**Vented fixed shelf for a 19-inch rack, one unit high**

Installers often have to house modems, small switches and power supplies that have no rack ears of their own. Many of their cabinets are shallow or have no usable rear posts, so the shelf must hang from the two front posts alone. The units above and below are usually occupied. One person fits or removes the shelf from the front aisle with a screwdriver.

The equipment runs warm, must not slide off the front or rear, and is sometimes tied down. The cabinets stand indoors, and the shelf is to be light grey.

The maker is a sheet-metal shop. Other depths will follow, so it will not pay for tooling that serves this depth only.

| Item | Target or limit |
|---|---|
| Yearly volume | 20,000 |
| Rack face (IEC 60297, 1U) | Panel 482.6 mm wide, at most 43.7 mm high; unit pitch 44.45 mm |
| Posts | 450 mm clear between them; 9.5 mm square holes for M6 cage nuts, 465.1 mm apart across and 31.75 mm apart in height, centred in the unit |
| Equipment | Up to 400 mm wide, 350 mm deep and 30 mm high, put in from the front |
| Reach behind the posts | At most 450 mm |
| Load | 15 kg spread over the floor, with no lasting bend |
| Sideways push when loaded | 250 N, with no visible set |
| Room when loaded | Stays within its own unit |
| Floor | At least 10% open; takes ties 8 mm wide |
| Mass | At most 2.5 kg |
| Works cost, with fixings | At most €8 |
| Hand labour | At most 5 minutes each |

# The design

## Fifteen kilograms on two front posts

The equipment needs 350 mm of depth, plus room for plugs and cords. I make the shelf 400 mm deep. That leaves 397 mm between the end stops, so 47 mm remains behind the deepest unit.

With 15 kg of equipment and 2.2 kg of shelf, the weight is 17.2 × 9.81 = 169 N, or 84 N a side. It acts about 199 mm behind the posts' front faces, so each side carries 84 × 0.199 = 16.7 N m.

As the rear tries to drop, the top of each ear presses on its post and the bottom pulls away. The lower screw sits 37.6 mm below the ear's top edge, so it takes 16.7 / 0.0376 = about 440 N before any prying.

Height is just as tight. One unit is 44.45 mm, and floor, stops, sag and 30 mm of equipment must share it.

## One blank or several pieces

| Option | Result at the brief's limits | Verdict |
|---|---|---|
| One folded blank, walls up | No joints; the walls use height beside the equipment | Chosen |
| Floor with separate side brackets | The joints must pass on 84 N a side; two more pieces to make and join within 5 minutes | Loses on labour and cost |
| One folded blank, walls down | The floor rises to the top of the unit and the equipment takes the unit above | Fails the 30 mm height |
| Welded wire floor | Very open, but needs many welds, and small feet drop through | Loses on cost and use |

The cost aim also settles the material. Aluminium as stiff as 1.5 mm steel would be 1.5 × ∛3 = 2.2 mm thick. It would halve the mass, which the brief doesn't need, and at three to four times the price per kilogram the sheet would cost more. I choose S355 steel, powder coated.

## A thin floor that must not sag into the neighbour

The deck spans 443 mm between the walls. A plain 1.5 mm strip across it would sag 5pL⁴/384EI = about 7 mm under 147 N spread over 443 × 400 mm. Lips along the front and rear edges stiffen it and also stop the equipment. They stand 9 mm high overall, 7.5 mm above the deck. With them I estimate 2.5 to 3.1 mm of sag, still to be tested.

| Way to deal with the remaining sag | Result | Verdict |
|---|---|---|
| 2 mm sheet | 2.2 × 2 / 1.5 = 2.9 kg | Over 2.5 kg |
| A 6 mm stiffener underneath | Raises the deck, and cuts the opening over the front lip from 32.4 to 26.4 mm | Fails the 30 mm height; adds a piece |
| Deck set high when empty | No added mass or pieces | Chosen |

The deck's underside starts 2 mm above the ears' lower edges and rises 0.5° to the rear, where it stands 5.5 mm up. From a start of 1 mm, a load gathered in the middle would sink it to about 0.6 mm below the ears by estimate. A shelf fitted 0.5 mm low would then reach 1.1 mm down, past the (44.45 − 43.4) / 2 = 0.52 mm that its unit leaves there. The rake suits a cantilever, because the drop from flexing ears grows with distance from the posts. It also tips loose items toward the front lip. The price is a visible slope of 3.5 mm when the shelf is empty.

## Walls that follow the moment

The walls keep their full height for 150 mm behind the front, then taper straight to lip height at the rear. Where the taper starts, 250 mm of shelf lies behind it. The moment there is 84 × (250/400) × 125 = 6.6 N m, which gives about 16 MPa in a wall 40 mm high. Full height further back would mostly add mass.

## Keeping the ear's bend whole

The ears carry everything, so their bends must not be notched beside the lower screws. If the wall's bottom bend ran right to the front, it would meet the ear's bend at that corner. I end it 15 mm behind the front in a round relief 6 mm wide, and a slit parts the deck from the ear's root. The ear's bend then keeps the full 43.4 mm.

The deck's edge at the slit lies 7 mm from the wall's outer face. With the deck 2 mm up and a bend deduction of about 2.7 mm, the slit is 7 − 2 − 2.7 = 2.3 mm wide in the blank. An edge at 6 mm would leave 1.3 mm, and a punch thinner than the 1.5 mm sheet is likely to break.

The relief leaves the wall only 35.3 mm high, with no deck to help it. The stress there is 84 × 188 / (1.5 × 35.3² / 6) = about 51 MPa, which is low. The ear roots govern: I estimate local peaks of 280 to 310 MPa at 15 kg, to be tested. Plain mild steel could yield there, hence S355.

## Fitting the posts

- The body is 446 mm wide. The ear bends run out at 449 mm, 0.5 mm inside each post edge before coating, so they centre the shelf if it is set further off.
- The ear slots are 9 × 7 mm. They give an M6 screw 1 mm of play in height and 3 mm across, less the coat.
- At 4 N m each screw clamps about 4 / (0.2 × 0.006) = 3,300 N. With friction of 0.15, four screws hold 2,000 N against 169 N of weight.

## Air and ties through the same openings

Ninety round-ended slots, 25 × 10 mm, stand at 45° on a 40 mm grid, ten across and nine deep. Each opens 228 mm², so 90 × 228 / (443 × 400) = 11.6% of the deck is open. An 8 mm tie passes through, and at least 21 mm of steel is left between slots for it to go round. The plain border keeps the slots more than 25 mm from every bend.

## Made with shared tools

The flat blank is over half a metre wide. A blanking die for it would serve one depth only, so a turret punch with stock tools cuts it.

| Piece | Material | Process | What it asks of the shape |
|---|---|---|---|
| Shelf | S355 sheet, 1.5 mm | Turret punch, press brake, powder coat | One inside bend radius of 1.5 mm; one stroke per vent; reliefs where bends end; open corners that drain |
| Screws, 4 | Plated steel, M6 × 16 pan head | Bought | Standard slots |
| Cage nuts, 4 | Plated nut in a spring steel cage | Bought | None; they clip into the posts |

The rake costs no extra operation. The wall tops and ears lie 0.5° askew in the blank, which needs a turning station on the turret. S355 here stands for cold-rolled HC340LA sheet, which folds round one thickness. A 3 mm hole near each wall's tip takes a hook in the coating line. It lies 3.5 mm clear of the bend, so it can be punched in the flat.

## Order of work

In the shop: punch, shake out, deburr, fold the ears, fold the lips, fold the walls, gauge the ear slots and rake, coat, and pack with the fixings. The lips come before the walls because the rear lip ends only 1 mm from each wall.

In the cabinet: clip in the cage nuts, slide the shelf in tapered end first, start the lower screws, then the upper ones, centre the shelf in its unit, level and tighten. Heavy items go near the front.

## Check against the brief

| Target | Verdict |
|---|---|
| 20,000 a year | Suits turret and brake; capacity to be tested on the first batch |
| Rack face and posts | Met: 43.4 mm high in bare steel and 43.4 + 2 × 0.08 = 43.56 mm with powder on each edge, against 43.7 mm; ears of 43.6 mm would come out at 43.76 mm. 482.6 mm wide in bare steel, slots on 465.1 × 31.75 mm, 449 mm at the widest point between the posts |
| Front posts only, one person, screwdriver | Met: four screws from the front; they are not captive, so the shelf must be held |
| Equipment 400 × 350 × 30 mm | Met: 443 × 397 mm inside, 43.4 − 2 − 9 = 32.4 mm over the front lip |
| Equipment kept on | Met for sliding: 7.5 mm stops at front and rear |
| Reach 450 mm | Met: 398.5 mm behind the posts' front faces |
| 15 kg, no lasting bend | To be tested; the ear roots are closest to yield |
| 250 N sideways | To be tested; I estimate a local 460 MPa peak at the round relief, above yield, but a set under 0.01 mm |
| Within its unit when loaded | To be tested: the estimated lowest point is 0.5 to 1 mm above the ears' lower edges; the limit is 0.52 mm below them |
| 10% open, 8 mm ties | Met: 11.6%, 10 mm slots |
| 2.5 kg | Met: 2.2 kg |
| Indoor use, light grey | Colour met; coat to be tested |
| €8 | Not costed; steel sheet, one piece and stock tools serve it |
| 5 minutes of labour | To be tested; one piece and six folds serve it |

Sag is the main weak spot. A load gathered in the middle goes slightly deeper, to about 0.4 mm above the ears' lower edges by estimate. A neighbour's full-height panel starts 44.45 − (43.4 + 43.7) / 2 = 0.9 mm below them, so a shelf centred in its unit should stay clear. The play in the ear slots lets it be fitted up to 0.5 mm low, though, and this case then ends 0.5 − 0.4 = 0.1 mm low, inside the 0.52 mm. That leaves out the float of the nuts in their cages, which could let the shelf sit lower still and take the ears themselves past the 0.52 mm. A higher deck would not cure that, so the shelf must be centred in its unit before the screws are tightened.

My estimates of sag and peak stress assume 36.5 mm of wall above the round relief, where the shelf has 35.3 mm. That could add up to 11% to the sag, less than 0.4 mm, which uses up nearly all of the room left. It could also add 7% to the stresses, which puts the ear roots at up to 310 × 1.07 = 332 MPa, close to the 340 MPa at which the sheet may yield. The load tests must settle both. The coat also insulates the ears. Where a site wants the shelf earthed, a toothed washer under one screw must bite through it.

design.py (build123d, millimetres) builds the pieces and their assembly, and ends with product, the parts list, where each made piece names the folder of its shop programs. Its other words: bodies: what moves as one, the first standing still; order: each copy with the way it comes from, and how far; stands: false if it is held, hung or bolted down; mounted: what a wall, door or bench holds; carries: the load of its use; yearly: how many are made in a year; spec: the ratings, loads, sizes and flows of such a product; tools: tool points with their payload.

FILE: design.py
"""1U vented cantilever shelf for 19-inch racks: one folded steel blank. The ears are the front, at +y."""
from math import radians, sin

from build123d import *


# Sheet
MATERIAL = "structural steel S355"
T = 1.5  # thickness
BEND_R = T  # inside radius of all bends
BEND = BEND_R + T
RELIEF = BEND + T  # bend reliefs of the lips, measured from the outer faces
RELIEF_R = 1  # inside corners of those reliefs
CORNER_R = 2  # free corners of the ears, walls, deck and lips

# Rack face to IEC 60297 / EIA-310, 1U, for M6 screws
PANEL_W = 482.6
POST_GAP = 450
POST_PLAY = 0.5  # between each ear's bend and the edge of its post
HEIGHT = 43.4  # bare steel; the coat adds about 0.16
RACK_PITCH_X = 465.1
RACK_PITCH_Z = 31.75
EAR_SLOT_L, EAR_SLOT_W = 9, 7

# Tray
BODY_W = POST_GAP - 2 * (BEND_R + POST_PLAY)
WALL_X = -BODY_W / 2
DECK_W = BODY_W - 2 * T  # clear between the walls
DEPTH = 400
FRONT, REAR = DEPTH / 2, -DEPTH / 2
WALL_FULL_L = 150  # the walls keep their full height this far behind the ears
TAPER_Y = FRONT - WALL_FULL_L
LIP_H = 9  # both lips and the wall tips
FRONT_LIP_W = 420
CORNER_GAP = 1  # between the rear lip and each wall
REAR_LIP_W = DECK_W - 2 * CORNER_GAP

# Pre-set: the deck stands high by more than its estimated sag, so that at the rated load it stays clear of the unit below
DECK_Z = 2  # its underside at the front, above the ears' lower edges
RAKE = 0.5  # degrees by which it rises to the rear
PRESET = Pos(0, FRONT, DECK_Z) * Rot(-RAKE, 0, 0) * Pos(0, -FRONT, 0)
TIP_Z = DECK_Z + DEPTH * sin(radians(RAKE)) + LIP_H

# Ear roots: each wall's bend ends in a round relief, so that the ear's bend has the full height
ROOT_D = 6  # a slit runs from it to the deck's front edge
ROOT_Y = FRONT - 12
ROOT_NOTCH = BEND + ROOT_D / 2 + 1  # the deck's edge at the slit, from the wall's outer face; wide enough to punch in the flat

# Vents
VENT_L, VENT_W = 25, 10
VENT_ANGLE = 135
VENT_PITCH = 40
VENT_COLUMNS, VENT_ROWS = 10, 9

# A hole near each wall's tip
HOOK_D = 3
HOOK_Y, HOOK_Z = REAR + 18, 8  # clear of the bend, to be punched in the flat

RATED_KG = 15  # spread over the deck
SIDE_LOAD = 250  # newtons, a push on one wall


def fold(leg_x, leg_y):
    """Section of a square bend, with its outer corner at the origin."""
    with BuildSketch() as section:
        Polygon((0, 0), (leg_x, 0), (leg_x, T), (T, T), (T, leg_y), (0, leg_y), align=None)
        fillet(section.vertices().sort_by_distance((0, 0, 0))[0], BEND)
        fillet(section.vertices().sort_by_distance((T, T, 0))[0], BEND_R)
    return section.sketch


def edges_at(part, *points):
    """The edge nearest to each point."""
    return [part.edges().sort_by_distance(point)[0] for point in points]


def half_tray():
    """The left half of the deck with its wall and lips, lying level."""
    with BuildPart() as tray:
        # Deck and wall, from the rear edge to the front lip's relief
        with BuildSketch(Plane.XZ.offset(-REAR)):
            with Locations((WALL_X, 0)):
                add(fold(BODY_W / 2, HEIGHT))
        extrude(amount=RELIEF - DEPTH)

        # The rear lip's relief, and the hook hole
        with BuildSketch(Plane.YZ):
            with Locations((REAR, 0)):
                RectangleRounded(2 * RELIEF, 2 * BEND, RELIEF_R)
            with Locations((HOOK_Y, HOOK_Z)):
                Circle(HOOK_D / 2)
        extrude(amount=WALL_X, mode=Mode.SUBTRACT)

        # Slit that parts the deck from the ear's root
        with BuildSketch():
            with Locations((WALL_X, FRONT)):
                RectangleRounded(2 * ROOT_NOTCH, 2 * (FRONT - ROOT_Y) + ROOT_D, ROOT_D / 2)
        extrude(amount=BEND, mode=Mode.SUBTRACT)

        # Front lip
        with BuildSketch(Plane.YZ):
            with Locations((FRONT, 0)):
                add(fold(LIP_H, RELIEF), rotation=90)
        extrude(amount=-FRONT_LIP_W / 2)

        # Rear lip, which reaches over its relief toward the wall
        with BuildPart():
            with BuildSketch(Plane.YZ):
                with Locations((REAR, 0)):
                    add(fold(RELIEF, LIP_H))
            extrude(amount=-REAR_LIP_W / 2)
            with BuildSketch(Plane.XZ):
                with Locations((WALL_X, 0)):
                    RectangleRounded(2 * RELIEF, 2 * BEND, RELIEF_R)
            extrude(amount=DEPTH / 2, mode=Mode.SUBTRACT)

        # Free corners of the lips and the deck, and inside corners where the lips leave the deck
        fillet(edges_at(tray, (-FRONT_LIP_W / 2, FRONT - T / 2, LIP_H), (-REAR_LIP_W / 2, REAR + T / 2, LIP_H),
                        (WALL_X + ROOT_NOTCH, FRONT - RELIEF, T / 2)), CORNER_R)
        fillet(edges_at(tray, (-FRONT_LIP_W / 2, FRONT - RELIEF, T / 2), (WALL_X + RELIEF, REAR + RELIEF, T / 2)), RELIEF_R)
    return tray.part


def make_shelf():
    """The left half is built and mirrored; the vents all slant one way, so they come last."""
    with BuildPart() as shelf:
        with Locations(PRESET):
            add(half_tray())

        # The wall's level top and its taper
        with BuildSketch(Plane.YZ):
            Polygon((REAR, TIP_Z), (TAPER_Y, HEIGHT), (FRONT, HEIGHT), (FRONT, 2 * HEIGHT), (REAR, 2 * HEIGHT), align=None)
        extrude(amount=WALL_X, mode=Mode.SUBTRACT)

        # Ear, folded outward, with its screw slots
        with BuildPart() as ear:
            with BuildSketch():
                with Locations((WALL_X + T, FRONT)):
                    add(fold((PANEL_W - DECK_W) / 2, FRONT - ROOT_Y), rotation=180)
            extrude(amount=HEIGHT)
            fillet(ear.edges().filter_by(Axis.Y).group_by(Axis.X)[0], CORNER_R)
            with BuildSketch(Plane.XZ):
                with Locations((-RACK_PITCH_X / 2, HEIGHT / 2)), GridLocations(0, RACK_PITCH_Z, 1, 2):
                    SlotOverall(EAR_SLOT_L, EAR_SLOT_W)
            extrude(amount=-FRONT, mode=Mode.SUBTRACT)

        # Round relief behind the ear, and the wall's free corners
        with BuildSketch(Plane(PRESET * Plane.YZ.offset(WALL_X).location)):
            with Locations((ROOT_Y, 0)):
                SlotCenterToCenter(2 * BEND, ROOT_D, rotation=90)
        extrude(amount=T, mode=Mode.SUBTRACT)
        fillet(edges_at(shelf, (WALL_X + T / 2, ROOT_Y + ROOT_D / 2, 0), (WALL_X + T / 2, REAR, TIP_Z)), CORNER_R)

        mirror(about=Plane.YZ)

        # Vents
        with BuildSketch(Plane(PRESET)):
            with GridLocations(VENT_PITCH, VENT_PITCH, VENT_COLUMNS, VENT_ROWS):
                SlotOverall(VENT_L, VENT_W, rotation=VENT_ANGLE)
        extrude(amount=T, mode=Mode.SUBTRACT)
    return shelf.part


if __name__ == "__main__":
    assembly = Compound(children=[
        Location((0, 0, 0)) * make_shelf(),  # Shelf-1
    ])

product = {
    "name": "1U vented fixed rack shelf",
    "yearly": 20000,
    "pieces": {"Shelf": {"folder": "shelf", "material": MATERIAL, "finish": "#e4e5e6 paint"}},  # light grey powder coat
    "bodies": {"shelf": ["Shelf-1"]},
    "order": [{"put": ["Shelf-1"]}],
    "stands": False,
    # By its two ears alone, with four M6 screws in the rack's cage nuts; a toothed washer under one
    # bites through the coat where the shelf is to be earthed. The fixings are left out
    "mounted": ["Shelf-1"],
    "carries": [{"on": ["Shelf-1"], "newtons": round(RATED_KG * 9.81)}],
    "spec": {
        "size": [PANEL_W, DEPTH, HEIGHT],
        "grams": 2200,
        "rated_kg": RATED_KG,
        "loads": [{"on": "Shelf-1", "newtons": SIDE_LOAD, "way": [1, 0, 0], "at": [WALL_X, 0, LIP_H]}],
        "mates": [["Shelf-1", "rack 19 1U"]],
        "swap": {"pull": [0, 1, 0], "grip": "Shelf-1", "tools": True},  # the four screws come out first and are not captive
    },
}
